We sell end-of-line packaging equipment from a catalogue to food and drink plants and to the integrators who fit them out. They keep asking for a palletizing robot arm with its carton gripper, ready to bolt to the floor and take boxes off a conveyor. I'd plan on 800 a year. It sits in the middle of the market: price matters, but a stopped line costs the customer more than a slightly dearer robot.

It needs to carry 180 kg on the tool flange, gripper included, at a reach of 3,195 mm from the turning axis to the tool's axis. One pick is a row of cartons covering up to 1,000 x 450 mm and weighing up to 100 kg. They stand edge to edge, so only their tops are free, and the control has to know whether they've been gripped. Cartons are 200 to 400 mm tall. Pallets are 150 mm high, stand on the floor and are served with the tool's axis 1.9 to 2.7 m out. Finished stacks are 1.8 m high, and the next row must clear them. Conveyors and pallets can stand all round, so it has to serve the full circle, with the turning axis, shoulder and elbow each good for at least 100 degrees a second.

Customers swap grippers, so the flange must follow ISO 9409-1 with the 125 mm pitch circle and M10 screws. The site gives 400 V three-phase and air at 6 bar; our existing drive cabinet stands beside the cell. If power drops, the arm has to stay where it is. Expect carton dust and hosing down, so IP65, at 0 to 45 °C. Keep the whole thing under 1,700 kg so that an ordinary forklift can place it, and inside 1.5 x 1.5 m on the floor.

## Design

The brief gives me two hard cases. One is 180 kg held at 3,195 mm, where the payload alone puts 180 × 9.81 × 2.845 = 5,020 N m on a shoulder that sits 350 mm out from the turning axis. The other is a 400 mm carton carried over a 1.8 m stack with the tool axis 2.7 m out, so the gripper's face must get above 2.2 m there.

**How many axes, and how high they stand**

Cartons stay level, so a forearm roll axis would never be used. I drop it and keep the usual numbering: A1 turns the column, A2 is the shoulder, A3 the elbow, A5 levels the wrist and A6 turns the tool. Parallelogram rods could level the flange without A5, but they add links and pivots along the whole arm. A driven A5 has to hold only about 590 N m, of which the payload makes 180 × 9.81 × 0.28 = 494, and a small motor does that.

The link arm is 1,350 mm between axes, the forearm 1,220, and the wrist stands 280 out and 250 down. With the link arm 85° forward and the forearm level, reach is 350 + 1,345 + 1,220 + 280 = 3,195 mm.

The shoulder is 675 mm above the base's foot. Bolted to the floor, the gripper's face would rise to only about 1.7 m at 2.7 m out, so I put the robot on an 800 mm pedestal. With the link arm 45° forward and the forearm 24° up, the face is then at 1,475 + 955 + 496 - 250 - 158 = 2,518 mm. A taller column casting would also do it, but welded tube is cheaper height.

**What the shoulder can't hold alone**

With links and wrist added, A2 needs about 9,640 N m at full reach. A 26 N m motor through 235:1 at 85% efficiency gives 5,190 continuously. Doing it by motor alone takes 9,640 / (235 × 0.85) = 48 N m, all day. A counterbalance is better. Between 590 and 846 mm of pin distance it works over 256 mm at around 30 kN, some 7.7 kJ. A coil spring at 600 MPa shear stores about 145 J/kg, so it would weigh over 50 kg before its housing. I choose a pulling oil cylinder with two gas accumulators.

Bore 50 and rod 28 leave 1,348 mm² of ring area. At 250 bar that is 33.7 kN, and at full reach its lever about A2 is 199 mm: 6,700 N m. The drive is left with 2,940. A quick stroke on a hot day is estimated to reach 345 bar. The barrel's 5 mm wall then sees 34.5 × (30² + 25²) / (30² - 25²) = 191 MPa at the bore, against 355 for S355. A bursting disc opens at 380 bar.

**Drives**

All five axes use bought cycloidal reducers with their own main bearings, so no casting has to hold a bearing pair in line. A1, A2 and A3 use the same type of motor, A5 and A6 a smaller type, and every motor has a brake that closes when power goes.

- A1 gives 26 × 210 × 0.85 = 4,630 N m. It carries no gravity load, only inertia: 180 × 3.195² = 1,840 kg m² for the payload, perhaps 3,300 with the arm. Its 11,000 N m peak would bring that to full speed in about 0.65 s.
- A3 gives 4,880 N m and holds about 3,740.
- A5 gives 1,110 and holds 590.
- A6 is limited by its reducer to 700 N m. Its axis is vertical in use, so it only turns the load.

Fifteen M20 screws on a 100 mm radius join the A2 reducer to the link arm. To carry the 14,000 N m peak by friction at 0.15, each must clamp with 62 kN, about half the 120 kN that a class 8.8 screw of that size takes.

**Castings and pedestal**

Eight hundred a year pays for sand patterns and core boxes but not for dies this large. Base and column are ductile iron: stiff, easily cored, and close to the axis where mass costs little. The link arm is one hollow steel casting with walls of about 15 mm. A1's torque bends it sideways through the open mouth where the cables enter, so two swells run the mouth's side walls into the hub's floor. I estimate 85 MPa there at A1's peak, still to be tested. Forearm and swing frame are A356 aluminium in the T6 state; in iron they would weigh 2.7 times as much, at the far end of A2's lever. Cast faces get about 4 mm of stock where reducers sit, and the pilots are machined.

The pedestal is 120 × 6 mm square tube. A2's peak plus the counterbalance, with the arm's weight ahead of A1, tips it with roughly 25 kN m. Across the legs' diagonal of 1,273 mm that is 20 kN a leg, or 7 MPa in the tube. A1's peak adds 11,000 / (4 × 0.636) = 4.3 kN across each leg, at most 50 MPa of bending, against 235 for S235. Twelve M20 anchors hold it down; what concrete they need has to be worked out. The four top plates are ground to one plane after welding, so the base isn't twisted as its eight M24 bolts are tightened.

Brackets, lids and plates are laser cut. Harness clamps are moulded in PA6-GF30, because sixteen halves a robot justify three moulds.

**Cables and a full turn**

A harness wrapped round the outside would have to pay out more than a full turn, so it goes up the middle. A1 and A6 have hollow reducers with a spur stage ahead of them, which moves the motor off the axis. A1's steel tube is 90 mm inside. Five motor cables, five resolver cables, a bus cable and the air hose pass through it. Those for A1 and A2 branch off in the column, and the rest follow the arm in clamps. A slip ring in A6 carries the gripper's supply and bus.

A1 turns 185° each way, so a fixed stop would block it. A lug pushes a sliding block along a track instead, and the block's buffers meet the track's ends 1.5° beyond the control's limit.

**Holding cartons by their tops**

Side clamps and forks need gaps that the row doesn't have, so I use vacuum. Four extruded bars carry foam with 168 cells of 791 mm². A row of 1,000 × 450 mm covers 102 of them whole, and at 0.3 bar these hold 102 × 791 × 0.03 = 2.4 kN, about two and a half times the weight of 100 kg. In a turn that isn't enough: at 100°/s and 2.7 m out the row pulls sideways with 100 × 1.745² × 2.7 = 820 N, and at a friction of 0.5 the foam resists 0.5 × (2,420 - 981) = 720 N. At 0.25 bar, where the switches already report a grip, it resists only 0.5 × (2,017 - 981) = 518 N, or 5.2 m/s² for the 100 kg. So the control holds each carton of such a row to 3.5 m/s² sideways, all axes together. With the row 2.7 m out that caps A1 at 50°/s and 45°/s²: outward and along the turn they give 2.1 m/s² each, 3.0 together, and 3.4 for a carton 400 mm further out. A half turn then takes 180 / 50 + 50 / 45 = 4.7 s, about twice what the drive needs, unless a deeper vacuum wins it back. A smaller row that weighs as much needs a lower cap: one of 800 × 400 mm covers 78 cells, which resist only 0.5 × (1,542 - 981) = 281 N, or 2.8 m/s². So does a row whose joints cut cells. Grip tests at 0.25 bar must confirm the friction and set these lower caps before release, and one for upward acceleration, which also uses up grip. When power drops the brakes don't keep to the cap, so a carton can still be thrown. A 1 mm jet in each cell limits what open cells leak, and a switch on each bar reports the grip. The gripper hangs on a coupling plate by two pins and four screws reached from above, so it comes off whole.

**Building it**

The pedestal is anchored and the base set on two pins. The column goes down with the A1 reducer already on it, and its carrier is screwed from below. The A2 reducer, link arm, forearm and wrist follow. Pinions and motors go in next, then the harness is laid in open clamps. Then the counterbalance is pinned, the boxes are closed and the gripper is hung. Every motor comes off with four screws, and each axis has a gauge point for zeroing.

**Check against the brief**

- Payload and reach: met, 180 kg at 3,195 mm by the torques above. The gripper is estimated at about 60 kg and leaves 120 for cartons.
- Pick area: met; the cells span 1,146 × 510 mm. Grip on leaky cartons, and on smaller rows that weigh as much: to be tested.
- Stack: met; 2.5 m at the far row, and down to 0.2 m there for the lowest carton.
- Full circle: met, 370°.
- Speed: met by the drives; 124, 115 and 112°/s. With a full row 2.7 m out, the grip allows A1 only 50, and less with a smaller row that weighs as much, so its 100 is missed there until the ejectors hold a deeper vacuum. A2's 115 asks 4,504 rpm of a 4,500 rpm motor, so it has nothing in hand.
- Flange: met, the standard's six M10 on 125 mm and five more between them, with 160 and 80 mm pilots.
- 400 V and 6 bar: met; motors and ejectors are rated for them.
- Existing cabinet: open. We must ask whether it feeds three motors with 18 A (54 peak) and two with 7.5 A (22 peak), and reads the resolver board.
- Grip signal: not shown for each carton. Under a full row an outer bar has 25 of 42 cells open and must still report a grip, so an inner one, with 8 open, can miss a carton unseen. Each carton needs its own sensing.
- Holding on power loss: a brake on every axis; holding torque to be tested. The brakes must be chosen for 3,740 / 221 = 17 N m at A3, and 9,640 / 235 = 41 at A2 in case the bursting disc has opened.
- IP65 and 0 to 45 °C: to be tested. The base casting is open below; its connections sit in gasketed boxes.
- Mass: met, about 1,470 kg by estimate. Floor: met, 1,347 mm square over the foot plates.
- Uptime: not shown; the life of reducers, harness and counterbalance has to be worked out.
- Price: not costed; castings and drives need pricing first.

Some weak spots stay open. The harness through A1 twists 185° over 1,340 mm of free length and bends tightly, so it is a wearing part. The stops catch a jogged or braking axis, but not a crash at full speed: A1 then brings 0.5 × 3,300 × 2.16² = 7.7 kJ, and the 120 kN that its stop bears absorb only 3 kJ over the buffer's 25 mm. It needs longer buffers or a safe speed limit near the ends. If air fails, leaking cartons stay up only briefly, so people must be kept from under the load. Before release that takes a fence round the full swing, which stops a thrown carton and lets nobody in until the gripper is empty and the drives are cut; it costs the customer floor space. This need is missed so far: the model has no fence, because its openings depend on where each plant's conveyors and pallets stand. Still to be worked out are how cartons pass those openings and people don't, what blow the panels must stop, and how the gate's lock learns that the gripper is empty and the drives are cut.

design.py (build123d, millimetres) builds the pieces and their assembly, and ends with product, the parts list, where each made piece names the folder of its shop programs. Its other words: bodies: what moves as one, the first standing still; joins: how the copies of a body hold; joints: a tree, each at 0 in the pose drawn; stops: copies that meet at the end of a range; loops: pins that close a linkage; couples: gears, screws, belts and cables; followers: pushed along until they touch; cables: drawn only; order: each copy with the way it comes from, and how far; show: about six seconds of the product at work; stands: false if it is held, hung or bolted down; mounted: what a wall, door or bench holds; pushed: stays until it is moved on; yearly: how many are made in a year; spec: the ratings, loads, sizes and flows of such a product; drives: what moves each axis; tools: tool points with their payload; unit: two parts of one bought reducer or screw; harnesses: wires and cables with their ends, holds and runs, cut to length. Part 1 of 6:

FILE: design.py
"""Five-axis palletizing robot, 180 kg and 3,195 mm reach, on a welded pedestal, with a vacuum gripper for cartons."""

import functools
import math
from bisect import bisect
from collections import namedtuple
from itertools import accumulate, pairwise

from build123d import *


# Column, link arm, forearm, swing frame and counterbalance are drawn in side view:
# X along the link, Y across it, Z outward on the link arm's side.


def polar(radius, angle, about=(0, 0)):
    return (about[0] + radius * math.cos(math.radians(angle)), about[1] + radius * math.sin(math.radians(angle)))


def ring(radius, count, first=0.0):
    return tuple(polar(radius, first + 360 * k / count) for k in range(count))


def clusters(radius, groups, each, step, first=0.0):
    return tuple(polar(radius, first + 360 * g / groups + step * (k - (each - 1) / 2)) for g in range(groups) for k in range(each))


def corners(x, y):
    return ((x, y), (-x, y), (-x, -y), (x, -y))


def facing(origin, normal, x_dir=None):
    return Plane(origin, x_dir=x_dir or ((0, 1, 0) if abs(normal[0]) == 1 else (1, 0, 0)), z_dir=normal)


def radial(radius, angle, z, about=(0, 0)):
    """The plane that touches a cylinder about Z and looks outward."""
    return facing((*polar(radius, angle, about), z), (*polar(1, angle), 0), (0, 0, 1))


UP, DOWN, OUT, IN, FORE, AFT = (0, 1, 0), (0, -1, 0), (0, 0, 1), (0, 0, -1), (1, 0, 0), (-1, 0, 0)
PITCH = {3: 0.5, 4: 0.7, 5: 0.8, 6: 1, 8: 1.25, 10: 1.5, 12: 1.75, 16: 2, 20: 2.5, 24: 3}

# A set of like holes: their mouths, the way in, and "drill", "tap", "ream" or "flat" (counterbore, spot face).
Holes = namedtuple("Holes", "mouths way d depth kind pitch")


def holes(plane, spots, d, depth, kind="drill", z=0.0, way=-1, pitch=None):
    mouths = tuple(plane.from_local_coords((x, y, z)) for x, y in spots)
    return Holes(mouths, plane.z_dir * way, d, depth, kind, pitch or (PITCH[d] if kind == "tap" else 0))


# A machined round face or recess: all within radius is cut away, from the plane up to height.
Seat = namedtuple("Seat", "plane radius height")
# The flat that is left where a runner, which comes from -y of the plane, is cut off.
Gate = namedtuple("Gate", "plane width heights")
MIDDLE = ((0, 0),)
DRILL_STEP = 25.4 / 64
THROUGH = 4  # a tap runs so far past the end of a through hole
SQUEEZED = 0.8  # share of its thickness that a flat gasket keeps when fitted

# ---- Axes and pose
SHOULDER = (350, 675)
LINK_LENGTH = 1350
FOREARM_LENGTH = 1220
WRIST_OUT, WRIST_DOWN, FLANGE_RADIUS = 280, 250, 80
SLEW, LEAN, DIP, TURN = 15, 3.5, 2.5, -14
A1_ZERO, A1_LIMIT = -90, 185
LEAN_LIMITS = (-50, 85)
ELBOW_LIMITS = (0, 155)
DIP_LIMITS = (-25, 125)
A6_LIMIT = 350
ELBOW = 90 - LEAN + DIP
STOCK = 4  # left on cast faces that are machined
GRINDING_STOCK = 0.45  # left on faces that are welded in while clamped to a jig
DRAFT = 2

# ---- Pedestal. Its four top plates are welded on while clamped to one jig plate, and then ground to one plane
PEDESTAL_WIDTH, PEDESTAL_HEIGHT = 1020, 800
TUBE, TUBE_WALL, TUBE_RADIUS = 120, 6, 10
PLATE = 19.05
TOP_THICK = PLATE - GRINDING_STOCK
LEG_AT = (PEDESTAL_WIDTH - TUBE) / 2
LEG_LENGTH = PEDESTAL_HEIGHT - PLATE - TOP_THICK
RAIL_LENGTH = PEDESTAL_WIDTH - 2 * TUBE
RAIL_HEIGHTS = (230, PEDESTAL_HEIGHT - TOP_THICK - TUBE / 2)
FOOT, FOOT_AT = 315, 516
ANCHORS = ((120, 120), (-120, 120), (120, -120))
ANCHOR_HOLE, ANCHOR_HEIGHT = 24, 70
GUSSET = ((0, 0), (95, 0), (95, 15), (15, 135), (0, 135))
GUSSET_THICK = 9.53
TOP_PLATE = ((510, 510), (158, 510), (158, 345), (345, 158), (510, 158))
QUARTERS = (0, 90, 180, 270)
FOOT_BOLTS = ((365, 285), (285, 365))
PIN_AT, PIN_D, PIN_LENGTH, PIN_SINK, PIN_FLATS = (325, 325), 20, 40, 18, 14
TOP_PLATE_HOLES = {"Locating pin": holes(Plane.XY, [PIN_AT], PIN_D, TOP_THICK, "ream", TOP_THICK)}
LEG_HOLES = {"Vent": holes(facing((-TUBE / 2, 0, LEG_LENGTH / 2), AFT), MIDDLE, 6, TUBE_WALL + 1)}
RAIL_HOLES = {"Vent": holes(facing((-TUBE / 2, 0, RAIL_LENGTH / 2), AFT), MIDDLE, 6, TUBE_WALL + 1)}

# ---- Reducers. The case's joint face is z = 0 and the carrier's is z = -length; radii throughout
Reducer = namedtuple("Reducer", "rating kg ratio rim flange body length proud pilot race bore crank sun case_screw case_spots carrier_screw carrier_spots")
REDUCER_1 = Reducer(4900, 105, 37, 240, 80, 200, 119, 6, 190, 180, 50, 112, 66, 16, ring(220, 20, 9), 20, clusters(130, 3, 4, 20, 60))
REDUCER_2 = Reducer(7000, 95, 235, 215, 45, 180, 130, 2, 168, 160, 28, 88, 24, 16, ring(197, 24, 7.5), 20, clusters(100, 3, 5, 20, 60))
REDUCER_3 = Reducer(5000, 50, 221, 175, 67, 146, 96, 2, 136, 130, 28, 74, 24, 12, ring(159, 24, 7.5), 16, clusters(96, 3, 6, 16, 0))
REDUCER_5 = Reducer(1225, 14, 137, 108, 25, 86, 73, 5, 78, 74, 18, 43, 16, 10, ring(96, 12, 15), 12, clusters(57, 4, 2, 30, 0))
REDUCER_6 = Reducer(700, 14, 25, 112, 53, 92, 55, 2, 90, 86, 35, 59, 44, 8, ring(102, 8, 22.5), 10, ring(51, 12, 15))
RUNNING_GAP = 2  # between a case's end and the next link; a carrier that stands further proud enters a pilot in that link
PILOT_HEIGHT, PILOT_PLAY, PILOT_ROOM = 8, 0.01, 0.01  # h7 in H7, on the radius
BASE_PILOT, SWING_PILOT = 160, 66  # radii of the carriers' ends
LINK_PILOT = (60, 6)  # radius and height of the link arm's spigots, which enter the A2 and A3 carriers
SUMP = 3  # oil room between the output seal and the main bearing above it
PLANET_Z = (3, 15)
ECCENTRIC = 1.5
CORD = 3  # O-rings in the joint faces
CARRIER_RINGS = {REDUCER_2: 80.5, REDUCER_3: 77.5, REDUCER_5: 36.5}  # these keep the oil from the carrier screws

# Spur stage ahead of a hollow reducer, and the cable tube through it. The pinion runs in a double-row bearing of its own,
# whose underside lies at bearing_at from the motor's flange, so the motor's spline carries torque only
Spur = namedtuple("Spur", "module pinion wheel z0 z1 tube_top tube_sink seal journal race width bearing_at clip")
SPUR_1 = Spur(3, 18, 102, 18, 44, 114, 0, 12, 22.5, 42.5, 30.2, -58, (1.25, 1.75))
SPUR_6 = Spur(2, 18, 80, 18, 36, 84, 4, 10, 15, 31, 23.8, -70, (0.7, 1.5))
BEARING_PRESS, BEARING_BOSS, BEARING_LEDGE, CLIP_PLAY = 0.005, 11, 7, 0.1  # the journal is k5
BACKLASH = 0.15
TUBE_THICK, TUBE_COLLAR, TUBE_RING_AT, SEAL_SEAT, COLLAR_SEAT = 5, 4, 10, 13, 5
SEAL_LEAD = (1.5, 4)  # the bevel that a seal's lip slides up

# ---- Motors. The flange is z = 0, the shaft points to -z and the sockets stand on the +x side
Motor = namedtuple("Motor", "name kg torque width length cap flange spigot screw spread shaft shaft_length root spline end_screw")  # ISO 14 splines, 6 x 26 x 32 and 6 x 16 x 20
LARGE = Motor("AC servo motor 400 V, 5.5 kW, 26 N m, 4500 rpm at most, with 24 V brake and resolver", 27, 26, 180, 285, 18, 18, 50, 12, 72, 16, 34, 13, 6, (10, 22))
SMALL = Motor("AC servo motor 400 V, 3 kW, 9.5 N m, 5000 rpm at most, with 24 V brake and resolver", 10, 9.5, 120, 205, 20, 12, 40, 8, 47, 10, 30, 8, 4, (6, 16))
SOCKETS, SOCKET_RISE, SOCKET_REACH = ((18, 62), (-18, 24)), 24, 26  # power and resolver: across, and from the rear
SPIGOT_HEIGHT, SHAFT_WAY, SPLINES, SPLINE_PLAY = 4, 36, 6, 0.02

# Where each drive sits, in the coordinates of the piece that carries it
RING_HEIGHT, CHEEK_FACE, ELBOW_FACE, TIP_FACE, DRUM_FACE = 335, 20, 92, 58, -175
WELL_FLOOR, MOTOR_WALL, WRIST_PAD, SWING_BACK = 450, 54, -55, -53
A1_OFFSET = SPUR_1.module * (SPUR_1.pinion + SPUR_1.wheel) / 2
A6_OFFSET = SPUR_6.module * (SPUR_6.pinion + SPUR_6.wheel) / 2
CASE_1 = facing((0, RING_HEIGHT, 0), UP)
CASE_2 = facing((*SHOULDER, CHEEK_FACE), IN)
CASE_3 = facing((0, 0, ELBOW_FACE), IN)
CASE_5 = facing((FOREARM_LENGTH, 0, TIP_FACE), OUT)
CASE_6 = facing((WRIST_OUT, DRUM_FACE, 0), UP)
CARRIER_1 = facing((0, 0, RING_HEIGHT), OUT)
CARRIER_2 = facing((0, 0, CHEEK_FACE), IN)
CARRIER_3 = facing((LINK_LENGTH, 0, ELBOW_FACE), IN)
CARRIER_5 = facing((0, 0, TIP_FACE), OUT)
CARRIER_6 = facing((0, 0, WRIST_DOWN + DRUM_FACE), OUT)
MOTOR_1 = facing((-A1_OFFSET, WELL_FLOOR, 0), UP, IN)
MOTOR_2 = facing((*SHOULDER, CHEEK_FACE - MOTOR_WALL), IN, DOWN)
MOTOR_3 = facing((0, 0, ELBOW_FACE - MOTOR_WALL), IN, FORE)
MOTOR_5 = facing((0, 0, SWING_BACK), IN, UP)
MOTOR_6 = facing((WRIST_OUT, WRIST_PAD, -A6_OFFSET), UP, AFT)


def beneath(plane, z=0.0):
    """The plane at z, looking the other way."""
    return Plane(plane.offset(z).origin, x_dir=plane.x_dir, z_dir=-plane.z_dir)


def case_holes(plane, unit, depth):
    return holes(plane, unit.case_spots, unit.case_screw, depth, "tap", way=1)


PLUG_D, PLUG_LENGTH, FIXTURE_HOLE = 8, 8, 6.8


def fixture_holes(name, plane, spots, depth, sinking=18):
    """For the screws that hold a casting on the mill; their heads lie under the face that is cut, where the reducer covers them"""
    return {f"{name} fixture sinkings": holes(plane, spots, sinking, STOCK + 9, z=STOCK + 2), f"{name} fixture holes": holes(plane, spots, FIXTURE_HOLE, depth, z=-7)}


def plug_threads(name, plane, spots, wall):
    """Where a fixture hole comes out behind a wall, a grub screw closes it"""
    return {f"{name} fixture plugs": holes(plane, spots, PLUG_D, PLUG_LENGTH + 6, "tap", -wall, 1)}


def motor_holes(plane, motor, depth):
    return holes(plane, corners(motor.spread, motor.spread), motor.screw, depth, "tap")


# ---- Zeroing. At each axis a cartridge on one link feels a V notch on the other: with A1 and A6 at zero, the link arm upright, and forearm and flange level
CARTRIDGE_THREAD, CARTRIDGE_REACH, NOTCH_DEPTH, NOTCH_LENGTH, HOLDER_THICK, GAUGE_LUG = (10, 1, 12), 24, 1.5, 16, 15.88, 26
GAUGE_ANGLES = {"A1": 45, "A2": -60, "A3": -15, "A5": -130, "A6": 180}
GAUGE_1 = radial(REDUCER_1.rim + CARTRIDGE_REACH, GAUGE_ANGLES["A1"], HOLDER_THICK / 2)
GAUGE_2 = radial(REDUCER_2.body + CARTRIDGE_REACH, GAUGE_ANGLES["A2"], 137)
GAUGE_3 = radial(REDUCER_3.body + CARTRIDGE_REACH, GAUGE_ANGLES["A3"], 175, (LINK_LENGTH, 0))
GAUGE_5 = radial(REDUCER_5.body + CARTRIDGE_REACH, GAUGE_ANGLES["A5"], 4)
GAUGE_6 = radial(FLANGE_RADIUS + CARTRIDGE_REACH, GAUGE_ANGLES["A6"], HOLDER_THICK / 2)


def cartridge_hole(seat):
    return holes(seat, MIDDLE, CARTRIDGE_THREAD[0], CARTRIDGE_REACH + 1, "tap", pitch=CARTRIDGE_THREAD[1])


# ---- Buffers at A1, A2 and A3, one and a half degrees beyond the controller's limits. The drives' peak torques press them with 40, 57 and 49 kN;
# posts and lugs bear three times that. They catch an axis that is jogged or braking; after a crash at full speed they are renewed.
BUFFER_D, BUFFER_HEIGHT, BUFFER_EDGE, BUFFER_SCREW, BUFFER_STUD, BUFFER_FLAT = 50, 25, 9, 10, 14, (96, 51, 8)
OVERRUN, LUG_HALF = 1.5, 22
HUB_LUG_ANGLES, HUB_LUG_AT, HUB_STOP_Z = (51, -133), 248, 100
HEAD_LUG_ANGLE, HEAD_LUG_AT, HEAD_STOP_Z = 162, 226, 135


def buffer_seat(centre, radius, angle, side, z):
    """The face that carries a buffer, ahead (side 1) of a lug at that angle or behind it (-1)."""
    met = angle + OVERRUN * side
    spot = polar(side * (LUG_HALF + BUFFER_HEIGHT), met + 90, polar(radius, met, centre))
    return facing((*spot, z), (*polar(-side, met + 90), 0), OUT)


COLUMN_BUFFERS = [buffer_seat(SHOULDER, HUB_LUG_AT, 90 - lean + angle, side, HUB_STOP_Z) for lean, angle, side in zip(LEAN_LIMITS, HUB_LUG_ANGLES, (1, -1))]
FOREARM_BUFFERS = [buffer_seat((0, 0), HEAD_LUG_AT, elbow + HEAD_LUG_ANGLE, side, HEAD_STOP_Z) for elbow, side in zip(ELBOW_LIMITS, (-1, 1))]

# ---- Harness clamps: two like halves under a steel plate, with one groove for the cables and one for the air hose, which run along x
Clamp = namedtuple("Clamp", "bore hose_at screws half length")
HOSE_D, HOSE_GROOVE = 16, 15.5
BIG_CLAMP = Clamp(44, 33, (-30, 49), 28, 25)
TRUNK_CLAMP = BIG_CLAMP._replace(bore=43.5, hose_at=None)  # cables and hose pass A1 in one sleeve
SMALL_CLAMP = Clamp(34, 28, (-25, 44), 23, 25)
CLAMP_END, CLAMP_WALL, CLAMP_HOLE, CLAMP_PLATE, TAPPED_PLATE = 6.5, 2.4, 6.6, 3.04, 6.35
TAPPED_PLATE_HOLES = {"Clamp screws": holes(Plane.XY, [(0, y) for y in BIG_CLAMP.screws], 6, TAPPED_PLATE + THROUGH, "tap", TAPPED_PLATE)}
# An angle bracket: its foot is screwed to a pad, and the clamp sits on the leg's outer face, at height, with the conduit along x_dir
# In the well and the hub no key reaches the clamp's top, so the screws are turned round: they pass the leg and draw on a tapped plate
Bracket = namedtuple("Bracket", "width foot leg clamp across height x_dir turned", defaults=[False])
BRACKET_THICK, BRACKET_RADIUS, BRACKET_HEEL, BRACKET_CORNER, BRACKET_HOLE = 6.35, 11, 14, 6, 9
BRACKET_SCREWS = ((-20, 0), (20, 0))
WELL_BRACKET = Bracket(96, 48, 80, TRUNK_CLAMP, 9.5, 62, IN, True)
DECK_BRACKET = Bracket(68, 136, 156, BIG_CLAMP, 0, 95, AFT)
HUB_BRACKET = Bracket(64, 40, 172, BIG_CLAMP, -18, 112, AFT, True)
ELBOW_BRACKET = Bracket(96, 44, 150, BIG_CLAMP, 9.5, 135, IN)
WRIST_BRACKET = Bracket(84, 46, 66, SMALL_CLAMP, -9.5, 48, OUT)

# ---- Base
BASE_SEAT = RING_HEIGHT - REDUCER_1.length
BASE_TOP = BASE_SEAT + REDUCER_1.proud - RUNNING_GAP
BASE_FOOT, BASE_FOOT_RADIUS, BASE_RELIEF, BASE_RIM = 30, 50, 12, 384
BASE_OUTSIDE = ((BASE_FOOT - 2, 362, 408, 208), (195, 236, 388, 98))  # height, cone radius, half length and half width of the fork hoods
BASE_INSIDE = ((-STOCK - 1, 366, 394, 208), (178, 228, 374, 90))
BASE_NECK, BASE_BORE, BASE_CEILING = 196, 48, 180
FORK_AT, FORK_SIZE, FORK_HEIGHT = 294, (152, 72), 130
RIB_AT, RIB_THICK, RIB_BOTTOM = 204, 16, 70
TOWER_LEDGE, TOWER_TOP, TOWER_AT, TOWER_SIZE = 197, 292, 343, (322, 86)
STOP_POCKET, STOP_POCKET_AT, STOP_FLOOR, STOP_SILL = (274, 52), 342, 236, 256
STOP_BLOCK, STOP_NOSE, STOP_NOSE_REACH = (80, 51), 40, 84
STOP_TRAVEL = (STOP_POCKET[0] - STOP_BLOCK[0]) / 2 - BUFFER_HEIGHT
STOP_GATE = (2 * STOP_TRAVEL + STOP_NOSE + 20, 56)
STOP_ENDS = [facing((side * STOP_BLOCK[0] / 2, 0, (TOWER_TOP - STOP_FLOOR) / 2), (side, 0, 0)) for side in (-1, 1)]
STOP_HOLES = {f"Buffer {k}": holes(end, MIDDLE, BUFFER_SCREW, BUFFER_STUD + 3, "tap") for k, end in enumerate(STOP_ENDS, 1)}
COVER_SIZE, COVER_AT, COVER_THICK = (272, 110), 331, 6.35
COVER_SCREWS = tuple((x, 377) for x in (-120, -40, 40, 120))
LUG_THICK, LUG_NOSE, LUG_NOSE_AT, LUG_NOSE_HEIGHT = 20, 21, 272, 52
A1_HOLDER_HEAD, A1_HOLDER_END, A1_HOLDER_SCREWS = ((-50, -20), (15, -20), (15, 0), (-36, 0)), 380, ((149, 318), (149, 366))
DOWEL_PRESS, DOWEL_PLAY = 0.015, 0.005  # the diamond pins' shanks are s6 and their heads g6, on the radius
DOWEL_RIM, DOWEL_COLLAR, DOWEL_NECK = 1.5, 2, 2.5  # their collars are caught between the two joint faces
DOWEL_D, DOWEL_LENGTH, BASE_DOWEL = 16, 40, polar(130, 120)
BOX_FACE = Plane((0, 374, 118), x_dir=(-1, 0, 0), z_dir=(0, *polar(1, DRAFT)))
BOX_AT, BOX_SIZE, BOX_DEPTH, BOX_WALL, BOX_WINDOW = (-82, 82), (156, 146), 108, 4, (112, 92, 14, (0, 6))
BOX_SCREWS, BOX_HOLE, BOX_PORT, BOX_CORNER = corners(70, 65), 6.6, 8, 6  # the ports are wide enough for the extrusion's scatter
ENTRY_THICK, GASKET_THICK, LID_THICK, BOX_EARTH_AT = 6.35, 3, 6.35, (-30, -56)
RECESS_PLAN, RECESS_FLOOR = ((-76, -206), (76, -206), (128, -380), (-128, -380)), 78
FRONT_BOSS_TOP, FRONT_BOSS_SCREWS = 104, ((-24, -244), (24, -244))
BASE_GATE, BASE_GATE_WIDTH = facing((414, 0, 20), FORE, OUT), 110
BASE_CLAMP = facing((-42, 179, 154), IN, (*polar(1, -125), 0))
TRAY, TRAY_THICK, TRAY_SCREWS = ((290, 150), (90, 372)), 1.9, corners(60, 363)  # carries the harness loop
BASE_BOLTS = tuple((sx * x, sy * y) for sx, sy in corners(1, 1) for x, y in FOOT_BOLTS)
BASE_PINS = (PIN_AT, (-PIN_AT[0], PIN_AT[1]))
EARTH_SEAT = facing((235, 335, BASE_FOOT - 2), OUT)
BASE_SEATS = {"A1 face": Seat(Plane.XY.offset(BASE_TOP), BASE_NECK + 4, STOCK), "A1 pilot": Seat(Plane.XY.offset(BASE_SEAT), BASE_PILOT + PILOT_PLAY + PILOT_ROOM, BASE_TOP - BASE_SEAT)}
BASE_HOLES = {
    "Foot spot faces": holes(Plane.XY, BASE_BOLTS, 50, 2, "flat", BASE_FOOT),
    "Foot bolts": holes(Plane.XY, BASE_BOLTS, 26, BASE_FOOT, z=BASE_FOOT - 2),
    "Locating pins": holes(Plane.XY, BASE_PINS, PIN_D, BASE_FOOT, "ream", way=1),
    "Carrier spot faces": holes(Plane.XY, REDUCER_1.carrier_spots, 36, 2, "flat", BASE_CEILING - 2, 1),
    "Carrier screws": holes(Plane.XY, REDUCER_1.carrier_spots, 22, BASE_SEAT - BASE_CEILING + 2, z=BASE_SEAT),
    "Carrier dowel": holes(Plane.XY, [BASE_DOWEL], DOWEL_D, DOWEL_LENGTH / 2 + 1, "ream", BASE_SEAT),
    "Gauge holder": holes(Plane.XY, A1_HOLDER_SCREWS, 8, 18, "tap", TOWER_TOP),
    "Cover screws": holes(Plane.XY, COVER_SCREWS, 8, 18, "tap", TOWER_TOP),
    "Box screws": holes(BOX_FACE, [(at + x, y) for at in BOX_AT for x, y in BOX_SCREWS], 6, 16, "tap"),
    "Clamp screws": holes(BASE_CLAMP, [(0, y) for y in BIG_CLAMP.screws], 6, 15, "tap"),
    "Tray screws": holes(Plane.XY, TRAY_SCREWS, 6, 10, "tap", BASE_RELIEF, 1),
    "Front boss": holes(Plane.XY, FRONT_BOSS_SCREWS, 8, 18, "tap", FRONT_BOSS_TOP),
    "Earth spot face": holes(EARTH_SEAT, MIDDLE, 24, 2, "flat", 2),
    "Bonding screw": holes(EARTH_SEAT, MIDDLE, 8, 17, "tap"),
    "Earth screw": holes(BOX_FACE, [(at + BOX_EARTH_AT[0], BOX_EARTH_AT[1]) for at in BOX_AT], 8, 17, "tap"),
}

# ---- Column. Rows: x, then from and to in y, from and to in z, how full the section is, and how much it droops toward +y
COLUMN_ROWS = [(-518, 590, 660, -22, 120, 4), (-490, 548, 690, -34, 150, 5), (-440, 512, 700, -58, 156, 5), (-350, 452, 694, -128, 152, 5),
               (-240, 388, 694, -170, 150, 5), (-100, 352, 708, -188, 146, 5), (20, 346, 752, -188, 96, 5), (130, 346, 830, -172, 30, 4),
               (240, 352, 902, -154, 24, 4), (350, 390, 922, -140, 24, 4), (460, 452, 892, -122, 24, 4), (535, 530, 822, -96, 24, 4),
               (572, 604, 748, -62, 24, 4), (582, 650, 702, -36, 22, 4)]
COLUMN_ROOM = [(-488, 584, 660, -8, 100, 4), (-440, 536, 672, -38, 130, 5), (-350, 474, 677, -108, 135, 5), (-240, 408, 677, -153, 134, 5), (-100, 370, 691, -171, 129, 5),
               (20, 364, 732, -171, 76, 5), (100, 364, 780, -158, 22, 4), (130, 366, 808, -154, 11, 4), (176, 380, 842, -146, 8, 4)]
COLUMN_STOP = [(-28, -34, 32, -20, 130, 4.4), (36, -52, 28, -20, 140, 2.8), (100, -34, 32, -20, 130, 4.4)]  # one swell between the two A2 buffers
CHEEK_RIB, CHEEK_RIB_TOP, CHEEK_RIB_EDGE = ((72, 770, 22), (-96, 664, 30), (-110, 430, 34), (-40, 430, 34)), 126, 16
CHEEK_RIB_ROOM, CHEEK_BOSS, CHEEK_BOSS_TOP = ((60, 756, 10), (-90, 660, 14), (-90, 500, 20), (-26, 500, 20)), (42, 722, 15), 152
COLUMN_ASKEW = 40  # the piece lies as it does across the mill's table, which is too short to take it straight
DECK = ((0, -STOCK), (240, -STOCK), (240, 26), (232, 46), (206, 70), (165, 92), (110, 108), (0, 112))
COLUMN_GATE_AT, COLUMN_GATE = -239, 23  # a flat where the gate is milled off the rim
GEAR_ROOM_1 = ((0, -40), (186, -40), (186, 14), (196, 24), (196, 42), (150, 74), (100, 88), (0, 88))
PINION_ROOM = ((0, 38), (182, 38), (222, 72), (240, 86), (240, 93), (0, 93))
WELL = ((-402, 0), (-372, 92), (-250, 126), (-90, 116), (22, 74), (82, -10), (52, -124), (-90, -146), (-250, -128), (-360, -72))
TAIL_PIN, TAIL_FACE, TAIL_BOSS, TAIL_PIN_D, TAIL_PIN_DEPTH = (-449, 619), 188, 66, 50, 60
TAIL_EXIT, TAIL_EXIT_RADIUS = (-335, 528), 46
CHEEK_EXIT, CHEEK_EXIT_RADIUS = (45, 605), 36
CHEEK_POCKET, CHEEK_FLOOR, CHEEK_BAYS, GEAR_ROOM_DEPTH = 204, -24, ((236, 450, 54), (340, 540, 108)), 24
TAIL_PAD = facing((-455, 706, 62), UP)
DECK_PAD = facing((-70, 385, 232), UP, AFT)
DECK_NOTCH, DECK_NOTCH_FLOOR = (104, 40, 9, (DECK_PAD.origin.X, DECK_PAD.origin.Y + 20)), 214
DECK_FIXTURE, CHEEK_FIXTURE = [polar(222, angle) for angle in (-72, -90, -108)], ring(195, 4, 45)
WELL_PAD = facing((0, WELL_FLOOR, -82), UP, AFT)
COLUMN_EARTH = facing((0, WELL_FLOOR, -112), UP)
COLUMN_SEATS = {
    "Rest": Seat(facing((SHOULDER[0] - 8, 915, -20), UP), 80, 8),  # the casting stands on it while its A1 face is cut
    "A1 face": Seat(beneath(CASE_1), 250, STOCK),
    "A1 pilot": Seat(beneath(CASE_1, PILOT_HEIGHT + 2), REDUCER_1.pilot + PILOT_ROOM, PILOT_HEIGHT + 2),
    "A2 face": Seat(beneath(CASE_2), REDUCER_2.rim + 4, 11),
    "A2 pilot": Seat(beneath(CASE_2, PILOT_HEIGHT + 2), REDUCER_2.pilot + PILOT_ROOM, PILOT_HEIGHT + 2),
    "Tail face": Seat(facing((*TAIL_PIN, TAIL_FACE), OUT), TAIL_BOSS + 6, STOCK),
    "Tail pin": Seat(facing((*TAIL_PIN, TAIL_FACE - TAIL_PIN_DEPTH), OUT), TAIL_PIN_D / 2, TAIL_PIN_DEPTH),
    "A1 motor face": Seat(MOTOR_1, 122, STOCK),
    "A1 motor pilot": Seat(MOTOR_1.offset(-8), LARGE.spigot, 8),
    "Pinion bearing": Seat(MOTOR_1.offset(SPUR_1.bearing_at), SPUR_1.race, -SPUR_1.bearing_at - 8),
    "Tube face": Seat(facing((0, WELL_FLOOR, 0), UP), 66, STOCK),
    "Tube seal": Seat(facing((0, WELL_FLOOR - SEAL_SEAT, 0), UP), REDUCER_1.bore + 10, SEAL_SEAT),
    "Well pad": Seat(WELL_PAD.shift_origin(WELL_PAD.from_local_coords((0, 12))), 56, STOCK),
    "A2 motor face": Seat(MOTOR_2, 124, STOCK),
    "A2 motor pilot": Seat(MOTOR_2.offset(-8), LARGE.spigot, 8),
}
COLUMN_HOLES = {
    **fixture_holes("A1", beneath(CASE_1), DECK_FIXTURE, 56),
    "Plug wells": holes(beneath(CASE_1), DECK_FIXTURE, 9, 12, z=-63, way=1),
    **plug_threads("A1", beneath(CASE_1), DECK_FIXTURE, 51),
    "Pad fixture holes": holes(DECK_PAD, [(16 * k, 15) for k in range(-2, 3)], FIXTURE_HOLE, 56, z=12),  # the deck bracket covers them
    **fixture_holes("A2", beneath(CASE_2), CHEEK_FIXTURE, 38),
    **plug_threads("A2", beneath(CASE_2), CHEEK_FIXTURE, CHEEK_FACE - CHEEK_FLOOR),
    "A1 case screws": case_holes(CASE_1, REDUCER_1, 24),
    "A2 case screws": case_holes(CASE_2, REDUCER_2, 29),
    "A1 motor screws": motor_holes(MOTOR_1, LARGE, 20),
    "A1 filling plug": holes(MOTOR_1, [(106, 0)], 16, 22 + THROUGH, "tap", pitch=1.5),  # above the oil of the spur stage
    "A2 motor screws": motor_holes(MOTOR_2, LARGE, 20),
    "Tail pin screw": holes(COLUMN_SEATS["Tail pin"].plane, MIDDLE, 12, 23, "tap"),
    "Tail pad": holes(TAIL_PAD, ((0, -70), (0, 70)), 12, 22, "tap"),
    "Deck bracket": holes(DECK_PAD, BRACKET_SCREWS, 8, 15, "tap"),
    "Well bracket": holes(WELL_PAD, BRACKET_SCREWS, 8, 15, "tap"),
    "Bonding screw": holes(COLUMN_EARTH, MIDDLE, 8, 15, "tap"),
    **{f"Buffer {k}": holes(seat, MIDDLE, BUFFER_SCREW, BUFFER_STUD + 3, "tap") for k, seat in enumerate(COLUMN_BUFFERS, 1)},
}

# ---- Link arm. It is one casting, stress relieved; its joint faces, their spigots and holes, and the fork's bore are cut on the portal mill
LINK_PARTING = 262
HUB_FACE, HUB_SEAT, HUB_FLOOR, HUB_RADIUS = CHEEK_FACE + REDUCER_2.length, 185, 183, 184
HEAD_FACE, HEAD_SEAT, HEAD_RADIUS = ELBOW_FACE + REDUCER_3.length, 218, 160
HEAD_FLOOR = HEAD_SEAT + STOCK
# At the foot the rear edge flares out, and the face droops with it, into the ear that takes the counterbalance
LINK_ROWS = [(-42, -188, 214, 156, 378, (4, 7), 0.62), (-20, -192, 250, 156, 383, (4, 7), 0.64), (22, -197, 266, 156, 390, (4, 7), 0.62), (70, -196, 240, 157, 396, (4.5, 7), 0.5),
             (120, -190, 203, 162, 402, (5, 6), 0.32), (180, -179, 177, 173, 408, (5.5, 4), 0.14), (270, -164, 162, 190, 416, (6, 3)),
             (430, -146, 146, 212, 427, (7, 3)), (650, -132, 132, 224, 423, (7, 3)), (880, -128, 128, 222, 398, (7, 3)), (1060, -132, 132, 210, 364, (7, 3)),
             (1200, -148, 148, 199, 322, (7, 4)), (1330, -160, 160, 196, 292, (7, 5)), (LINK_LENGTH + HEAD_RADIUS, -160, 160, 196, 288, (7, 5))]
LINK_ROOM = [(20, -172, 112, 190, 366, (4, 4), 0.1), (120, -170, 150, 192, 381, (4.5, 4), 0.15), (240, -152, 146, 204, 397, (5.5, 3), 0.05), (430, -131, 131, 227, 412, (7, 3)),
             (650, -117, 117, 239, 408, (7, 3)), (880, -113, 113, 237, 383, (7, 3)), (1060, -114, 114, 228, 346, (7, 3)), (1200, -126, 126, 222, 306, (5, 4)),
             (1300, -122, 122, 222, 280, (4, 4))]
LINK_SIDE_SLOPE = 7
LAND_RADII, LAND_SKIRT, SEAT_RADII = (126, 108), 16, (117, 112)  # cast lands for the joint faces, and the seats of the screw heads behind them
# Two swells run the mouth's side walls out into the hub's floor. Rows: z, then x, y and radius of the toe and of the heel, which lies in the wall
HUB_SWELLS = ([(178, (-60, -166, 14), (84, -146, 24)), (192, (-2, -166, 16), (84, -150, 24)), (214, (34, -172, 16), (88, -164, 17)), (250, (62, -180, 13), (100, -176, 12)), (300, (92, -178, 6), (114, -174, 6))],
              [(178, (-58, 134, 14), (46, 136, 20)), (196, (-22, 137, 17), (46, 136, 20)), (226, (-4, 140, 20), (44, 138, 19)), (266, (8, 146, 19), (42, 142, 15)), (320, (24, 156, 9), (44, 146, 8))])
MOUTH_LOW = ((-34, 290), (-34, 215), (-14, 162), (56, 110), (100, 56), (116, -20), (88, -110), (30, -175), (-38, -215))
MOUTH_HIGH = ((-30, 290), (-28, 215), (0, 164), (64, 114), (106, 58), (122, -20), (122, -110), (110, -180), (90, -240))
MOUTH_BOTTOM, MOUTH_TOP, MOUTH_EDGE = 150, 430, 10
RECESS_RADIUS, RECESS_TIP = 124, (1278, 80)
EAR, FORK_GAP, FORK_RELIEF, FORK_ROUND = (22, 210), (202, 248), 4, 22
ROD_PIN_D, ROD_PIN_TOP = 40, 292
KEEPER_SCREW, KEEPER_RADIUS, KEEPER_THICK, KEEPER_ROOM = (46, 186), 27, 4.76, 4  # an oval plate, sunk in the ear, holds the pin
LINK_BOSSES = ((468, 436), (614, 434))
BOSS_SPREAD = 74
RIDGE_ROWS = [(280, -8, 8, 400, 415), (400, -34, 34, 414, 433), (560, -40, 40, 416, 438), (740, -36, 36, 405, 427), (880, -24, 24, 388, 405), (990, -7, 7, 368, 378)]
LABEL_FLATS = [facing((x, 0, z), OUT, way).rotated((0, slope, 0)) for x, z, way, slope in ((246, 406, AFT, 0), (1052, 357, FORE, 9))]  # each runs out from its step along x
HUB_PAD = facing((36, -10, HUB_SEAT), OUT, AFT)
LINK_EARTH = facing((20, 45, HUB_SEAT), OUT)
HUB = facing((0, 0, HUB_FACE), IN)
HEAD = facing((LINK_LENGTH, 0, HEAD_FACE), IN)
JOINT_FACE = beneath(Plane.XY)
HUB_DOWEL, HEAD_DOWEL = polar(100, 120), polar(96, 60)
LINK_GATE = Gate(Plane((EAR[0], 267, 0), x_dir=AFT, z_dir=OUT), 44, (LINK_PARTING + 12, LINK_PARTING - 7))  # a flat where the gate is cut off the ear
REAR_LUG, FRONT_LUG = (polar(HUB_LUG_AT, angle) for angle in HUB_LUG_ANGLES)
HEAD_LUG = polar(HEAD_LUG_AT, HEAD_LUG_ANGLE, (LINK_LENGTH, 0))
# The round stop bosses: place, z of their tip and their top, then z of the start and the root of the web that ties them to the arm's back, and its two ends
LINK_LUGS = ((REAR_LUG, HUB_STOP_Z - 28, 162, 88, 222, ((224, 134, 20), (112, 166, 20))),
             (FRONT_LUG, HUB_STOP_Z - 28, 172, 88, 160, ((-104, -186, 24), (-167, -181, 21))),
             (HEAD_LUG, HEAD_STOP_Z - 22, 214, 154, 224, ((1146, 100, 24), (1112, 16, 24))))
HUB_OUTLINE = ((0, 0, HUB_RADIUS), (*FRONT_LUG, 27), (-102, -190, 27))
LINK_SEATS = {"A2 screw seat": Seat(Plane.XY.offset(HUB_SEAT), SEAT_RADII[0], MOUTH_TOP - HUB_SEAT),
              "A3 screw seat": Seat(facing((LINK_LENGTH, 0, HEAD_SEAT), OUT), SEAT_RADII[1], STOCK + 2)}
LINK_JOINT_HOLES = {
    "A2 screws": holes(HUB, REDUCER_2.carrier_spots, 22, HUB_SEAT - HUB_FACE),
    "A2 dowel": holes(HUB, [HUB_DOWEL], DOWEL_D, DOWEL_LENGTH / 2 + 1, "flat"),
    "A3 screws": holes(HEAD, REDUCER_3.carrier_spots, 17.5, HEAD_SEAT - HEAD_FACE),
    "A3 dowel": holes(HEAD, [HEAD_DOWEL], DOWEL_D, DOWEL_LENGTH / 2 + 1, "flat"),
}
PIN_BORE = holes(Plane.XY, [EAR], ROD_PIN_D, ROD_PIN_TOP - HUB_FACE, z=ROD_PIN_TOP)
LINK_HOLES = {
    "Hub bracket": holes(HUB_PAD, BRACKET_SCREWS, 8, 15, "tap"),
    "Bonding screw": holes(LINK_EARTH, MIDDLE, 8, 15, "tap"),
    **{f"Cartridge {k}": cartridge_hole(seat) for k, seat in enumerate((GAUGE_2, GAUGE_3), 2)},
    "Keeper screw": holes(Plane.XY, [KEEPER_SCREW], 10, 18, "tap", ROD_PIN_TOP),
    "Label screws": holes(LABEL_FLATS[1], ((24, -32), (24, 32)), 5, 14 + THROUGH, "tap"),
    **{f"Load boss {k}": holes(Plane.XY, ((x, -BOSS_SPREAD), (x, BOSS_SPREAD)), 10, 15, "tap", top) for k, (x, top) in enumerate(LINK_BOSSES, 1)},
}

# ---- Forearm. It is too long for the mill, so its faces and pilots are cut on the router, each pilot with one light finishing pass
FOREARM_PARTING, ELBOW_POCKET, ELBOW_RADIUS, TIP_RADIUS = 75, 150, 178, 114
FOREARM_ROWS = [(-ELBOW_RADIUS, -178, 178, -70, 93, (6, 4)), (20, -178, 178, -70, 93, (6, 4)), (200, -150, 166, -64, 98, (5, 4)), (390, -113, 148, -44, 116, (4, 4)),
                (590, -107, 128, -14, 138, (4, 4)), (830, -104, 114, 22, 174, (4, 4)), (1050, -110, 110, 52, 200, (4, 5)), (1200, -114, 114, 57, 198, (4, 6)),
                (FOREARM_LENGTH + TIP_RADIUS, -114, 114, 57, 194, (4, 6))]
FOREARM_ROOM = [(50, -160, 163, -52, 80, (4, 4)), (200, -132, 148, -48, 84, (4, 4)), (390, -99, 134, -30, 103, (4, 4)), (590, -94, 115, -1, 125, (4, 4)), (830, -91, 101, 35, 161, (4, 4)),
                (1050, -97, 97, 65, 187, (4, 5)), (1200, -96, 96, 70, 185, (4, 5)), (1318, -96, 96, 70, 178, (4, 5))]
TIP_HOLE, TIP_HOLE_RADIUS, TIP_GEAR_ROOM = (1156, 20), 48, 106
FAR_PORTS = (((290, 10), 48, 0, -110), ((720, 6), 36, 60, -50))
TIP_PLUGS, TIP_PLUG_SEAT = (polar(62, 50), polar(62, -100)), 142
FOREARM_PADS = ((580, 68, 142), (580, -36, 142), (1030, 66, 207), (1030, -62, 207))
ELBOW_PAD = facing((204, 112, 106), OUT, (*polar(1, -35), 0))
FOREARM_CLAMPS = [facing((505, 24, 138), OUT), facing((1075, -8, 207), OUT)]
EYE_RIBS, EYE_RIB_END = ((232, 188, -5), (-150, 200, 25)), -44  # top, and the slope of what the rib stands on
FOREARM_STOPS = tuple(zip(FOREARM_BUFFERS, (
    [(-8, -40, 30, 56, 159, (4, 2.5)), (18, -48, 30, 52, 160, (3.4, 2.5)), (40, -58, 24, 50, 150, (2.8, 2.5)), (58, -68, 10, 52, 122, (2.4, 2.5)), (70, -78, -14, 58, 81, (2, 2))],
    [(-8, -32, 31, 50, 163, (4, 2)), (24, -34, 34, 50, 161, (3.2, 2)), (62, -24, 46, 50, 130, (2.5, 2)), (100, 10, 58, 50, 88, (2, 2))])))
HORN_WEB, HORN_POCKET, HORN_FLOOR = ((-150, 40, 24), (-96, 134, 26), (-178, 124, 20)), ((-138, 56, 16), (-92, 120, 16), (-172, 124, 12)), ELBOW_FACE - 38
HORN_FIN, HORN_FIN_FACES = ((-162, 76, 16), (-140, 150, 16), (-166, 182, 16), (-216, 140, 17)), (ELBOW_FACE - 7, 26)
ELBOW_FIXTURE = [polar(162, angle) for angle in (135, 150)]
FOREARM_SEATS = {
    "A3 face": Seat(beneath(CASE_3), REDUCER_3.rim + 2.5, 6),
    "A3 pilot": Seat(beneath(CASE_3, PILOT_HEIGHT + 2), REDUCER_3.pilot + PILOT_ROOM, PILOT_HEIGHT + 2),
    "A3 motor face": Seat(MOTOR_3, 124, STOCK),
    "A3 motor pilot": Seat(MOTOR_3.offset(-8), LARGE.spigot, 8),
    "A5 face": Seat(beneath(CASE_5), TIP_RADIUS + 4, 12),
    "A5 pilot": Seat(beneath(CASE_5, PILOT_HEIGHT + 2), REDUCER_5.pilot + PILOT_ROOM, PILOT_HEIGHT + 2),
}
FOREARM_GATE = Gate(Plane((FOREARM_LENGTH + TIP_RADIUS, 0, 0), x_dir=UP, z_dir=OUT), 44, (FOREARM_PARTING + 16, FOREARM_PARTING - 10))
FOREARM_HOLES = {
    **fixture_holes("A5", beneath(CASE_5), [polar(98, 180), polar(98, 210)], 40),
    **fixture_holes("A3", beneath(CASE_3), ELBOW_FIXTURE, 32),
    **plug_threads("A3", beneath(CASE_3), ELBOW_FIXTURE, ELBOW_FACE - HORN_FLOOR),
    "A3 case screws": case_holes(CASE_3, REDUCER_3, 28),
    "A3 motor screws": motor_holes(MOTOR_3, LARGE, 20),
    "A5 case screws": case_holes(CASE_5, REDUCER_5, 23),
    "Plug wells": holes(CASE_5, TIP_PLUGS, 32, 60, "flat", TIP_PLUG_SEAT - TIP_FACE + 60),
    "Oil ways": holes(CASE_5, TIP_PLUGS, 12, TIP_PLUG_SEAT - TIP_FACE - GEAR_ROOM_DEPTH, z=TIP_PLUG_SEAT - TIP_FACE),
    "Oil plugs": holes(CASE_5, TIP_PLUGS, 16, 16, "tap", TIP_PLUG_SEAT - TIP_FACE, pitch=1.5),
    "Elbow bracket": holes(ELBOW_PAD, BRACKET_SCREWS, 8, 15, "tap"),
    **{f"Clamp {k}": holes(pad, [(0, y) for y in SMALL_CLAMP.screws], 6, 13, "tap") for k, pad in enumerate(FOREARM_CLAMPS, 1)},
    **{f"Lifting eye {k}": holes(facing((x, y, FOREARM_PARTING - 45), UP), MIDDLE, 12, 22, "tap") for k, (x, y, _) in enumerate(EYE_RIBS, 1)},
    **{f"Buffer {k}": holes(seat, MIDDLE, BUFFER_SCREW, BUFFER_STUD + 3, "tap") for k, seat in enumerate(FOREARM_BUFFERS, 1)},
}

# ---- Swing frame and tool flange
SWING_PARTING, SWING_FACE, SWING_HUB = -40, TIP_FACE - REDUCER_5.length, 104
SWING_RIM = SWING_FACE + REDUCER_5.proud - RUNNING_GAP
SWING_ROWS = [(-10, -96, 96, -70, -16, 5), (60, -136, 66, -74, -15, 5), (120, -166, -8, -82, 0, 5), (160, -172, -84, -90, 44, 5), (215, -172, -94, -100, 66, 5)]
SWING_ROOM = [(36, -110, -60, -56, -30, 4), (80, -134, 20, -61, -27, 4), (120, -148, -38, -67, -15, 4), (160, -148, -103, -74, 28, 4), (215, -144, -112, -80, 45, 4)]
WRIST_DOWEL, WRIST_DOWEL_LENGTH = polar(52, 45), 28
DRUM_TOP, DRUM_RADIUS, DRUM_BULGE = -90, 120, 132
DRUM_FIXTURE, SWING_FIXTURE, SWING_EARS = [polar(104, angle) for angle in (0, 56, 79, 124)], ((-21, -131), (125, 34)), (-18, -52)
WRIST_PAD_PLANE = facing((178, -136, 106), OUT)
DRUM_PLUGS = [facing((WRIST_OUT, -146, 117), OUT), facing((WRIST_OUT, -138, -169), IN)]
AIR_UNION, UNION_PORTS, UNION_RISE, UNION_REACH = facing((213.5, DRUM_TOP + 1, 24), UP, OUT), (-17, 17), 19, 26
# A slip ring in the top of the A6 cable tube carries supply and bus to the gripper
SLIP_RING_SEAT, SLIP_RING_LENGTH, SLIP_RING_SOCKET, TORQUE_ARM_REACH, TORQUE_ARM_THICK = (31.5, 16), 60, 22, 55, 2
TORQUE_ARM = facing((WRIST_OUT + TORQUE_ARM_REACH, DRUM_TOP, 0), UP)  # holds the slip ring's stator
SWING_SEATS = {
    "A5 face": Seat(facing((0, 0, SWING_RIM), OUT), REDUCER_5.body + 2.5, STOCK + 2),
    "A5 pilot": Seat(facing((0, 0, SWING_FACE), OUT), SWING_PILOT + PILOT_PLAY + PILOT_ROOM, SWING_RIM - SWING_FACE),
    "A5 motor face": Seat(MOTOR_5, 84, 27),
    "A5 motor pilot": Seat(MOTOR_5.offset(-8), SMALL.spigot, 8),
    "A6 face": Seat(beneath(CASE_6), 180, 12),
    "A6 pilot": Seat(beneath(CASE_6, PILOT_HEIGHT + 2), REDUCER_6.pilot + PILOT_ROOM, PILOT_HEIGHT + 2),
    "A6 motor face": Seat(MOTOR_6, 100, 12),
    "A6 motor pilot": Seat(MOTOR_6.offset(-8), SMALL.spigot, 8),
    "Pinion bearing": Seat(MOTOR_6.offset(SPUR_6.bearing_at), SPUR_6.race, -SPUR_6.bearing_at - 8),
    "Tube face": Seat(facing((WRIST_OUT, DRUM_TOP, 0), UP), REDUCER_6.bore + 12, WRIST_PAD - DRUM_TOP + 12),
    "Tube seal": Seat(facing((WRIST_OUT, DRUM_TOP - SEAL_SEAT, 0), UP), REDUCER_6.bore + 10, SEAL_SEAT),
}
SWING_HOLES = {
    **fixture_holes("A6", beneath(CASE_6), DRUM_FIXTURE, 66, 15),
    **plug_threads("A6", beneath(CASE_6), DRUM_FIXTURE, DRUM_TOP + 3 - DRUM_FACE),
    "A5 fixture holes": holes(Plane.XY, SWING_FIXTURE, FIXTURE_HOLE, 38, z=SWING_EARS[0] + 2),
    **plug_threads("A5", JOINT_FACE, [(x, -y) for x, y in SWING_FIXTURE], SWING_EARS[0]),
    **plug_threads("A5 far", Plane.XY, SWING_FIXTURE, -SWING_EARS[1]),
    "A5 counterbores": holes(CARRIER_5, REDUCER_5.carrier_spots, 19, 14, "flat", SWING_BACK - TIP_FACE, 1),
    "A5 screws": holes(CARRIER_5, REDUCER_5.carrier_spots, 13.5, SWING_FACE - SWING_BACK - 12, z=SWING_BACK - TIP_FACE + 14, way=1),
    "A5 dowel": holes(CARRIER_5, [WRIST_DOWEL], DOWEL_D, WRIST_DOWEL_LENGTH / 2 + 1, "ream", -REDUCER_5.length),
    "A5 motor screws": motor_holes(MOTOR_5, SMALL, 17),
    "A6 case screws": case_holes(CASE_6, REDUCER_6, 18),
    "A6 motor screws": motor_holes(MOTOR_6, SMALL, 17),
    "Cartridge": cartridge_hole(GAUGE_5),
    "Torque arm face": holes(TORQUE_ARM, MIDDLE, 30, 8, "flat", 8),
    "Torque arm": holes(TORQUE_ARM, MIDDLE, 6, 12, "tap"),
    "Wrist bracket": holes(WRIST_PAD_PLANE, BRACKET_SCREWS, 8, 15, "tap"),
    "Spare thread": holes(facing((WRIST_OUT, DRUM_TOP - 11, DRUM_RADIUS), OUT), MIDDLE, 8, 12, "tap"),
    "Air union face": holes(AIR_UNION, MIDDLE, 32, 8, "flat", 8),
    "Air union": holes(AIR_UNION, MIDDLE, 10, 13, "tap"),
    **{f"Plug face {k}": holes(seat, MIDDLE, 26, 8, "flat", 8) for k, seat in enumerate(DRUM_PLUGS, 1)},
    **{f"Oil plug {k}": holes(seat, MIDDLE, 16, wall + THROUGH, "tap", pitch=1.5) for k, (seat, wall) in enumerate(zip(DRUM_PLUGS, (31, 16)), 1)},
}
FLANGE_THICK, FLANGE_BORE, FLANGE_SINK = WRIST_DOWN + DRUM_FACE - REDUCER_6.length, 30, 11
# ISO 9409-1-125-6-M10: 160 h8 and 80 H7 pilots, and a 10 H7 pin hole on x; five more threads lie between the standard's six
TOOL_DOWEL, *TOOL_SCREWS = ring(62.5, 12)
FLANGE_RECESS, FLANGE_SPIGOT = (40, 8), REDUCER_6.bore + COLLAR_SEAT - PILOT_PLAY
SMALL_DOWEL, FLANGE_DOWEL = (8, 20), polar(69, 45)
A6_HOLDER, A6_HOLDER_SCREWS = (22, 56), ((-94, 19), (-94, -19))
FLANGE_HOLES = {
    "Counterbores": holes(Plane.XY, REDUCER_6.carrier_spots, 17, FLANGE_SINK, "flat", way=1),
    "Carrier screws": holes(Plane.XY, REDUCER_6.carrier_spots, 10.5, FLANGE_THICK, way=1),
    "Tool screws": holes(Plane.XY, TOOL_SCREWS, 10, FLANGE_THICK + THROUGH, "tap", way=1),
    "Tool dowel": holes(Plane.XY, [TOOL_DOWEL], 10, 10, "ream", way=1),
    "Carrier dowel": holes(Plane.XY, [FLANGE_DOWEL], SMALL_DOWEL[0], FLANGE_THICK + 1, "ream", way=1),
}

BASE = Pos(0, 0, PEDESTAL_HEIGHT)
COLUMN = BASE * Rot(0, 0, SLEW) * Rot(90, 0, 0)
LINK = COLUMN * Pos(*SHOULDER) * Rot(0, 0, 90 - LEAN)
FOREARM = LINK * Pos(LINK_LENGTH, 0) * Rot(0, 0, -ELBOW)
SWING = FOREARM * Pos(FOREARM_LENGTH, 0) * Rot(0, 0, DIP)
TOOL = SWING * Pos(WRIST_OUT, -WRIST_DOWN) * Rot(-90, 0, 0) * Rot(0, 0, TURN)

# ---- Counterbalance. Oil on the rod's side stands at 190 bar with the arm upright and 250 bar with it laid forward, and pulls 26 to 34 kN.
# A quick full stroke at 55 C reaches 345 bar; a bursting disc opens at 380, and all that holds the oil is rated for 400.
# x runs from the tail pin toward the rod pin
BALANCE_Z = sum(FORK_GAP) / 2
ROD_PIN_AT = (COLUMN.inverse() * LINK * Pos(*EAR)).position - Vector(*TAIL_PIN)
BALANCE = COLUMN * Pos(*TAIL_PIN, BALANCE_Z) * Rot(0, 0, math.degrees(math.atan2(ROD_PIN_AT.Y, ROD_PIN_AT.X)))
ROD = BALANCE * Pos(ROD_PIN_AT.length, 0)

EYE_RADIUS, EYE_NOSE, EYE_THICK, EYE_BEARING = 66, 82, 73, (25, 40, 40)
BARREL_BORE, BARREL_RADIUS, BARREL_FROM, BARREL_TO = 25, 30, 77, 396
MANIFOLD_FROM, MANIFOLD_THICK, MANIFOLD_RADIUS, MANIFOLD_REACH, MANIFOLD_ARM = 388, 52, 50, 140, 22
GALLERY_AT, ACCUMULATOR_AT, GAUGE_AT, VALVE_AT = 24, 110, 78, -68
GLAND_AT = MANIFOLD_FROM + MANIFOLD_THICK
GLAND_BORE, GLAND_BORE_FROM, BORE_LEAD = BARREL_BORE + 1, 14, 30  # the wider bore keeps the piston's seal off the galleries; its cones lean so many degrees
GLAND_SPIGOT, GLAND_FLANGE, GLAND_RADIUS, GLAND_NOSE, GLAND_SCREWS = 18, 14, 47, 32, ring(37, 6)
ROD_RADIUS, ROD_LENGTH, ROD_THREADS = 14, 390, ((20, 1.5, 30), (20, 1.5, 26))  # size, pitch and length at the piston and at the eye
ROD_EYE_RADIUS, ROD_EYE_NOSE, ROD_EYE_NECK, ROD_EYE_THICK, ROD_BEARING = 44, 72, 21, 42, (20, 34, 38)
PISTON_LENGTH, PISTON_PLAY = 46, 0.2  # piston and rod ride on guide strips, and clear the metal by so much
GROOVE, CUP_GROOVE = (2.4, 4), (5, 8)  # depth and width for a 3 mm cord, and for a U-cup
GUIDE_GROOVE, WIPER_GROOVE, PISTON_GUIDES_AT = (1.5, 9.7), (4, 4), (9, 37)
STROKE = (BARREL_FROM - (ROD_PIN_AT.length - ROD_EYE_NOSE - ROD_LENGTH - PISTON_LENGTH), GLAND_AT - GLAND_SPIGOT - (ROD_PIN_AT.length - ROD_EYE_NOSE - ROD_LENGTH))
TAIL_PIN_LENGTH = TAIL_PIN_DEPTH + EYE_THICK + 1
CAP_RADIUS, CAP_THICK, CAP_SCREWS = 63, 6.35, ring(17, 4, 45)
ROD_PIN_LENGTH, ROD_SHIM = 130, (20.1, 25, 3.9)
FIT = 0.02  # off the radius of what slides or runs
PRESS = 0.02  # off the radius of an outer ring's seat
EYE_NOSE_PLANE = facing((EYE_NOSE, 0, 0), FORE)
EYE_NECK, EYE_NIPPLE = 44, facing((*polar(EYE_RADIUS, 55), 0), (*polar(1, 55), 0), OUT)
EYE_HOLES = {"Grease way": holes(EYE_NIPPLE, MIDDLE, 5, EYE_RADIUS - EYE_BEARING[1] + 2), "Grease nipple": holes(EYE_NIPPLE, MIDDLE, 8, 10, "tap", pitch=1)}
BARREL_HOLES = {"Breather": holes(facing((0, -BARREL_RADIUS, 11), DOWN), MIDDLE, 3, 6)}
MANIFOLD_SIDE = facing((-MANIFOLD_ARM, 0, GALLERY_AT), AFT)
MANIFOLD_ENDS = [facing((0, side * MANIFOLD_REACH, GALLERY_AT), (0, side, 0)) for side in (1, -1)]
BARREL_SOCKET = Seat(facing((0, 0, BARREL_TO - MANIFOLD_FROM), IN), BARREL_RADIUS + 0.1, BARREL_TO - MANIFOLD_FROM)
MANIFOLD_HOLES = {
    "Gland screws": holes(Plane.XY, GLAND_SCREWS, 8, 13, "tap", MANIFOLD_THICK),
    **{f"Gallery plug {k}": holes(end, MIDDLE, 12, 15, "tap", pitch=1.5) for k, end in enumerate(MANIFOLD_ENDS, 1)},
    **{f"Gallery {k}": holes(end, MIDDLE, 10.4, MANIFOLD_REACH - GLAND_BORE - 16, z=-18) for k, end in enumerate(MANIFOLD_ENDS, 1)},
    "Accumulators": holes(Plane.XY, ((0, ACCUMULATOR_AT), (0, -ACCUMULATOR_AT)), 20, 17, "tap", way=1, pitch=1.5),
    "Gauge and valve": holes(MANIFOLD_SIDE, ((GAUGE_AT, 0), (VALVE_AT, 0)), 12, 15, "tap", pitch=1.5),
}
GLAND_HOLES = {"Screws": holes(Plane.XY, GLAND_SCREWS, 9, GLAND_FLANGE, z=GLAND_FLANGE)}
ROD_NIPPLE = facing((*polar(ROD_EYE_RADIUS, 115), 0), (*polar(1, 115), 0), OUT)
